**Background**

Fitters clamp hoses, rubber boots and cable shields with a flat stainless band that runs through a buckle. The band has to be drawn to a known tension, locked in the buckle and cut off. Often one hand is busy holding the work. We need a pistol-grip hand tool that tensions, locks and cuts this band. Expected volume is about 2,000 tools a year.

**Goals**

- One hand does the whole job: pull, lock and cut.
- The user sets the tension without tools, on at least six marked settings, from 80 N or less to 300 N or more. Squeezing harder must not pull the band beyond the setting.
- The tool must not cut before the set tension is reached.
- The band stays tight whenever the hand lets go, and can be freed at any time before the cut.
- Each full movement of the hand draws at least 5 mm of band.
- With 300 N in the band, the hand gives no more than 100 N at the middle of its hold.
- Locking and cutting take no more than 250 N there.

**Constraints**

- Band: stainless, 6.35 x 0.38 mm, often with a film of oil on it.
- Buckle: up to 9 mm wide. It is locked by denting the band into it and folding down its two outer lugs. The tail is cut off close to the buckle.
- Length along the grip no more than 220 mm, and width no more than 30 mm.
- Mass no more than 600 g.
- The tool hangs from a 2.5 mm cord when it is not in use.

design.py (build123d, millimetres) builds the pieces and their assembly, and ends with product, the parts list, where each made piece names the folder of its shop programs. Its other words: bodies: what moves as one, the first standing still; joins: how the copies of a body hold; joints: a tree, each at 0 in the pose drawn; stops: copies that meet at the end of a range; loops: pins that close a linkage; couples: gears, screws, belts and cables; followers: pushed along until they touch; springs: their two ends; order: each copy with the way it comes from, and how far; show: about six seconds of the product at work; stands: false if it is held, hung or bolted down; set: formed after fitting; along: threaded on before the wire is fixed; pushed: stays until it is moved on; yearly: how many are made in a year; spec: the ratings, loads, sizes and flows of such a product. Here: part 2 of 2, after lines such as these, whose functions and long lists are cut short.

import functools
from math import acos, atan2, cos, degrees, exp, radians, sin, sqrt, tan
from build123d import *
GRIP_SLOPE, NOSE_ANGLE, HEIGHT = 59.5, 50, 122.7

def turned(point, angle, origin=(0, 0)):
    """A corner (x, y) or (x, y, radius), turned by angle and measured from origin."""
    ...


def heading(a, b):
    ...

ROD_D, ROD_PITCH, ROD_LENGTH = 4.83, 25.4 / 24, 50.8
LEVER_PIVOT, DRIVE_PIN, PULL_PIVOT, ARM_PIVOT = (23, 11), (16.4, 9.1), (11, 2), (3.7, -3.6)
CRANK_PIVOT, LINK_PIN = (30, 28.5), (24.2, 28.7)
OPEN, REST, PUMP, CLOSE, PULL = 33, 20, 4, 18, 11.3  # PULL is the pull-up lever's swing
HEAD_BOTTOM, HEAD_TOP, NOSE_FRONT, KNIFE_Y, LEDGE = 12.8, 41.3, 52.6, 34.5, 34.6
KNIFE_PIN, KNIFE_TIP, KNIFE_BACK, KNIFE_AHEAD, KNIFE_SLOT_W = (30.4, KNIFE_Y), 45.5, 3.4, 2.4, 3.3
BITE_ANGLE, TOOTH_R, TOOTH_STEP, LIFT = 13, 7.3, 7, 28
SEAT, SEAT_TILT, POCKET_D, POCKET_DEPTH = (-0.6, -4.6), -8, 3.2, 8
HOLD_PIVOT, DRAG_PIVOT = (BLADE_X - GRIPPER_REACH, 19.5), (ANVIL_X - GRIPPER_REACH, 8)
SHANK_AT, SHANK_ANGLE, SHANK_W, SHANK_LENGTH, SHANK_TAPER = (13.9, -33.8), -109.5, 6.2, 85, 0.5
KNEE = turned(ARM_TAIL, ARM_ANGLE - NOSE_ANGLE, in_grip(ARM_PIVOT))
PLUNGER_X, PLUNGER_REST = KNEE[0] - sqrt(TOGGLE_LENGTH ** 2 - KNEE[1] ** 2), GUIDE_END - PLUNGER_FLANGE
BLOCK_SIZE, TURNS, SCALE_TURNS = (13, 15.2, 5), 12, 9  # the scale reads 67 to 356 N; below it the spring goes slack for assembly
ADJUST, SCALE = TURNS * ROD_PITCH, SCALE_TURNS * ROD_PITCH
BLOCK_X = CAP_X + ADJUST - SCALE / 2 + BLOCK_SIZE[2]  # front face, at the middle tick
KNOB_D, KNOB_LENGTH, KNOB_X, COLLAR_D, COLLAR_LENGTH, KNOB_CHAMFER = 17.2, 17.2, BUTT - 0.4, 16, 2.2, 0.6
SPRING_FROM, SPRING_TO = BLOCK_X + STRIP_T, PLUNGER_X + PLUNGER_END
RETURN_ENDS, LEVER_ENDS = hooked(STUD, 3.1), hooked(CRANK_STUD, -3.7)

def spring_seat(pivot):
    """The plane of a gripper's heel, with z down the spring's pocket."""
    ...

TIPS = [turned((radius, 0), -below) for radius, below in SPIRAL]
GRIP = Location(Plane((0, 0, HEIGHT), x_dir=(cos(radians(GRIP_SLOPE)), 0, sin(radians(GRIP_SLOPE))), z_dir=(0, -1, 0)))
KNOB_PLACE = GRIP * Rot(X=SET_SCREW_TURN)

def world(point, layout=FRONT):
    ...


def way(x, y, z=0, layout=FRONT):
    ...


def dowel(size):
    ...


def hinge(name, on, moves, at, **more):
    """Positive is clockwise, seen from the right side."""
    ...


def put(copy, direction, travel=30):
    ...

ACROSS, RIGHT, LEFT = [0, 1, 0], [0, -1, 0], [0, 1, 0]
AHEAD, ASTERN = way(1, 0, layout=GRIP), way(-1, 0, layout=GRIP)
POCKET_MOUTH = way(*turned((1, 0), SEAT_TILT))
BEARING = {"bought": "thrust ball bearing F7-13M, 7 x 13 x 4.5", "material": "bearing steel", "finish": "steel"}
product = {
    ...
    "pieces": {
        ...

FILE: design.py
        "Knee pin": dowel("1/8 x 5/16"), "Spring pin": dowel("1/8 x 3/16"), "Anchor pin": dowel("1/8 x 5/8"),
        "Bearing housing washer": BEARING, "Bearing shaft washer": BEARING,
    },

    "bodies": {
        "frame": ["Left shell-1"],
        "lever": ["Squeeze lever-1", "Sleeve-1", "Drive pin-1"],  # the pin runs free, shut in by the body plates
        "pull-up lever": ["Pull-up lever-1", "Pulling pin-1", "Arm pin-1"],
        "arms": ["Tension arm-1", "Tension arm-2"],
        "tension link": ["Tension link-1", "Knee pin-1", "Plunger pin-1"],
        "link": ["Cut-off link-1", "Link pin-1"],
        "cut-off levers": ["Cut-off lever-1", "Cut-off lever-2", "Spring pin-1"],
        "knife": ["Knife-1", "Knife pin-1"],
        "holding gripper": ["Gripper-1"],
        "pulling gripper": ["Gripper-2"],
        "plunger": ["Plunger-1"],
        "knob": ["Knob-1", "Set screw-1", "Tension cap-1", "Adjusting screw-1", "Bearing shaft washer-1"],
        "block": ["Tension block-1", "Indicator-1"],
    },
    "joins": [
        *[[pin, "Head-1", "press"] for pin in ("Coiled pin-1", "Grooved pin-1", "Holding pin-1", "Knife pin-2")],
        ["Coiled pin-1", "Blade-1", "press"], ["Knife pin-1", "Knife-1", "press"], ["Link pin-1", "Cut-off link-1", "press"],
        ["Pulling pin-1", "Pull-up lever-1", "press"], ["Arm pin-1", "Pull-up lever-1", "press"], ["Knee pin-1", "Tension link-1", "press"],
        ["Plunger pin-1", "Tension link-1", "press"], ["Spring pin-1", "Cut-off lever-2", "press"], ["Anchor pin-1", "Left shell-1", "press"],
        ["Sleeve-1", "Squeeze lever-1", "press"], ["Adjusting screw-1", "Tension cap-1", "glue"],  # thread locker
    ],

    "joints": [
        hinge("squeeze", "frame", "lever", LEVER_PIVOT, range=[-OPEN, CLOSE], after={"pull": 0}, holds_by="hand"),
        hinge("pull", "frame", "pull-up lever", PULL_PIVOT, range=[0, PULL], after={"squeeze": PUMP}),
        hinge("trip", "pull-up lever", "arms", ARM_PIVOT, range=[-3, 13]),
        hinge("knee", "arms", "tension link", turned(KNEE, NOSE_ANGLE), range=[-72, 2]),
        hinge("link", "lever", "link", DRIVE_PIN),
        hinge("rock", "frame", "cut-off levers", CRANK_PIVOT),
        {"name": "cut", "type": "slide", "on": "frame", "moves": "knife", "at": world((40, KNIFE_Y)), "axis": way(1, 0), "range": [-KNIFE_BACK, KNIFE_AHEAD]},
        hinge("hold", "frame", "holding gripper", HOLD_PIVOT, range=[0, LIFT]),
        hinge("drag", "pull-up lever", "pulling gripper", DRAG_PIVOT, range=[0, LIFT]),
        {"name": "release", "type": "slide", "on": "frame", "moves": "plunger", "at": world((PLUNGER_X, 0), GRIP), "axis": AHEAD, "range": [-0.3, PLUNGER_REST - PLUNGER_X]},
        {"name": "set", "type": "hinge", "on": "frame", "moves": "knob", "at": world((KNOB_X, 0), GRIP), "axis": ASTERN, "range": [180 * SCALE_TURNS - 360 * TURNS, 180 * SCALE_TURNS]},
        {"name": "preload", "type": "slide", "on": "frame", "moves": "block", "at": world((BLOCK_X, 0), GRIP), "axis": AHEAD, "range": [SCALE / 2 - ADJUST, SCALE / 2]},
    ],
    "stops": [
        {"joint": "squeeze", "at": -OPEN, "between": ["Squeeze lever-1", "Head-1"]},
        {"joint": "squeeze", "at": CLOSE, "between": ["Squeeze lever-1", "Left shell-1"]},
        {"joint": "pull", "at": 0, "between": ["Pull-up lever-1", "Head-1"]},
        {"joint": "pull", "at": PULL, "between": ["Pull-up lever-1", "Squeeze lever-1"]},
        # With band in the passage, the grippers stop on the band instead
        {"joint": "hold", "at": 0, "between": ["Gripper-1", "Blade-1"]},
        {"joint": "drag", "at": 0, "between": ["Gripper-2", "Pull-up lever-1"]},
        {"joint": "release", "at": PLUNGER_REST - PLUNGER_X, "between": ["Plunger-1", "Tension plate-1"]},
        {"joint": "preload", "at": SCALE / 2 - ADJUST, "between": ["Tension block-1", "Tension cap-1"]},
        {"joint": "preload", "at": SCALE / 2, "between": ["Tension block-1", "Left shell-1"]},
    ],
    "loops": [
        {"between": ["link", "cut-off levers"], "at": world(LINK_PIN), "axis": ACROSS},
        {"between": ["cut-off levers", "knife"], "type": "slot", "at": world(KNIFE_PIN), "axis": ACROSS, "along": way(*turned((1, 0), heading(CRANK_PIVOT, KNIFE_PIN)))},
    ],
    "couples": [{"follows": "preload", "drive": "set", "ratio": ROD_PITCH / 360, "between": ["Tension block-1", "Adjusting screw-1"]}],
    "followers": [
        {"joint": "trip", "between": ["Tension arm-1", "Drive pin-1"], "pushed": True},
        {"joint": "knee", "between": ["Plunger pin-1", "Tension plate-1"], "pushed": True},
        {"joint": "release", "between": ["Plunger-1", "Plunger pin-1"], "toward": 1},
        {"joint": "hold", "between": ["Gripper-1", "Cut-off lever-1"], "toward": -1},
        {"joint": "drag", "between": ["Gripper-2", "Gripper-1"], "toward": -1},
    ],
    "springs": [
        {"copy": "Tension spring-1", "from": ["block", world((SPRING_FROM, 0), GRIP)], "to": ["plunger", world((SPRING_TO, 0), GRIP)]},
        {"copy": "Return spring-1", "from": ["frame", world(RETURN_ENDS[0], GRIP)], "to": ["pull-up lever", world(RETURN_ENDS[1], GRIP)]},
        {"copy": "Lever spring-1", "from": ["frame", world(LEVER_ENDS[0], GRIP)], "to": ["cut-off levers", world(LEVER_ENDS[1], GRIP)]},
        *[{"copy": f"Gripper spring-{i}", "from": [jaw, world(spring_seat(at).origin)], "to": [holder, world(spring_seat(at).offset(POCKET_DEPTH).origin)]}
          for i, at, jaw, holder in ((1, HOLD_PIVOT, "holding gripper", "frame"), (2, DRAG_PIVOT, "pulling gripper", "pull-up lever"))],
    ],

    "order": [
        {"group": "link", "steps": [{"put": ["Cut-off link-1"]}, put("Link pin-1", RIGHT)]},
        {"group": "cut-off", "steps": [{"put": ["Cut-off lever-2"]}, put("Spring pin-1", LEFT), put("@link", RIGHT), put("Cut-off lever-1", RIGHT)]},
        {"group": "head", "steps": [
            {"put": ["Head-1"]}, put("Gripper spring-1", POCKET_MOUTH), put("Gripper-1", way(1, 0)), put("Holding pin-1", RIGHT),
            put("Knife-1", way(1, 0)), put("Blade-1", way(1, 0)), put(["Coiled pin-1", "Grooved pin-1"], RIGHT),
            put("@cut-off", way(-1, 0)), put(["Knife pin-1", "Knife pin-2"], RIGHT)]},
        {"group": "pull-up", "steps": [
            {"put": ["Pull-up lever-1"]}, put("Gripper spring-2", POCKET_MOUTH), put("Gripper-2", way(0, 1)), put(["Pulling pin-1", "Arm pin-1"], RIGHT)]},
        {"group": "knee", "steps": [{"put": ["Tension link-1"]}, put(["Knee pin-1", "Plunger pin-1"], RIGHT)]},
        {"group": "adjuster", "steps": [  # it goes in backed right off, with the spring slack, not at the setting that is drawn
            {"put": ["Tension cap-1"]}, put("Adjusting screw-1", AHEAD), put("Tension block-1", AHEAD, 50), put("Indicator-1", AHEAD, 50),
            put("Tension spring-1", AHEAD, 50), put(["Bearing shaft washer-1", "Bearing housing washer-1"], ASTERN), put("Plunger-1", AHEAD), put("@knee", AHEAD)]},
        {"group": "right side", "steps": [
            {"put": ["Right shell-1"]}, put(["Body plate-1", "Tension plate-1"], LEFT), put(["Boss screw-1", "Boss screw-2", "Plate screw-1"], RIGHT)]},
        {"put": ["Left shell-1"]}, put(["Body plate-2", "Tension plate-2", "Anchor pin-1"], RIGHT), put(["Boss screw-3", "Boss screw-4", "Plate screw-2"], LEFT),
        put(["Head cover-2", "Tension arm-2", "Lever spring-1"], RIGHT), put("@pull-up", RIGHT),
        {"put": ["@head"], "path": [way(0, 0.4), way(0, 0, 30)]}, put(["Rear cap screw-2", "Front cap screw-2"], LEFT),
        put("@adjuster", RIGHT), put("Tension arm-1", RIGHT),
        put("Squeeze lever-1", way(0, -1), 45), put(["Drive pin-1", "Pivot pin-1", "Pivot pin-2"], RIGHT), put(["Return spring-1", "Head cover-1"], RIGHT),
        put("@right side", RIGHT), put(["Rear cap screw-1", "Front cap screw-1", "Grip screw-1"], RIGHT),
        put("Knob-1", ASTERN), put("Set screw-1", way(0, 1, layout=KNOB_PLACE)), put("Sleeve-1", way(*turned((1, 0), SHANK_ANGLE)), 90),
    ],
    "spec": {
        "grams": 530,
        "work": [{"drive": "squeeze", "by": "hand", "out": "cut", "travel": 2, "newtons": 1500}],
        "loads": [{"joint": "squeeze", "newtons": 250},
                  *[{"on": f"Gripper-{i}", "newtons": 356, "way": way(0, 1), "at": world(turned(TIPS[1], 0, at))} for i, at in ((1, HOLD_PIVOT), (2, DRAG_PIVOT))]],
    },
    "show": [
        {"move": {"set": 360}, "seconds": 0.6},
        {"move": {"squeeze": -OPEN, "pull": 0}, "seconds": 0.9},
        {"move": {"squeeze": -REST, "pull": 0}, "seconds": 0.4},
        {"move": {"squeeze": PUMP, "pull": PULL}, "seconds": 0.8},
        {"move": {"squeeze": -REST, "pull": 0}, "seconds": 0.5},
        {"move": {"squeeze": PUMP, "pull": PULL}, "seconds": 0.8},
        {"move": {"squeeze": -REST, "pull": 0}, "seconds": 0.5},
        {"move": {"squeeze": CLOSE, "pull": 0}, "seconds": 1.2},
        {"move": {"squeeze": 0, "pull": 0}, "seconds": 0.5},
    ],
}
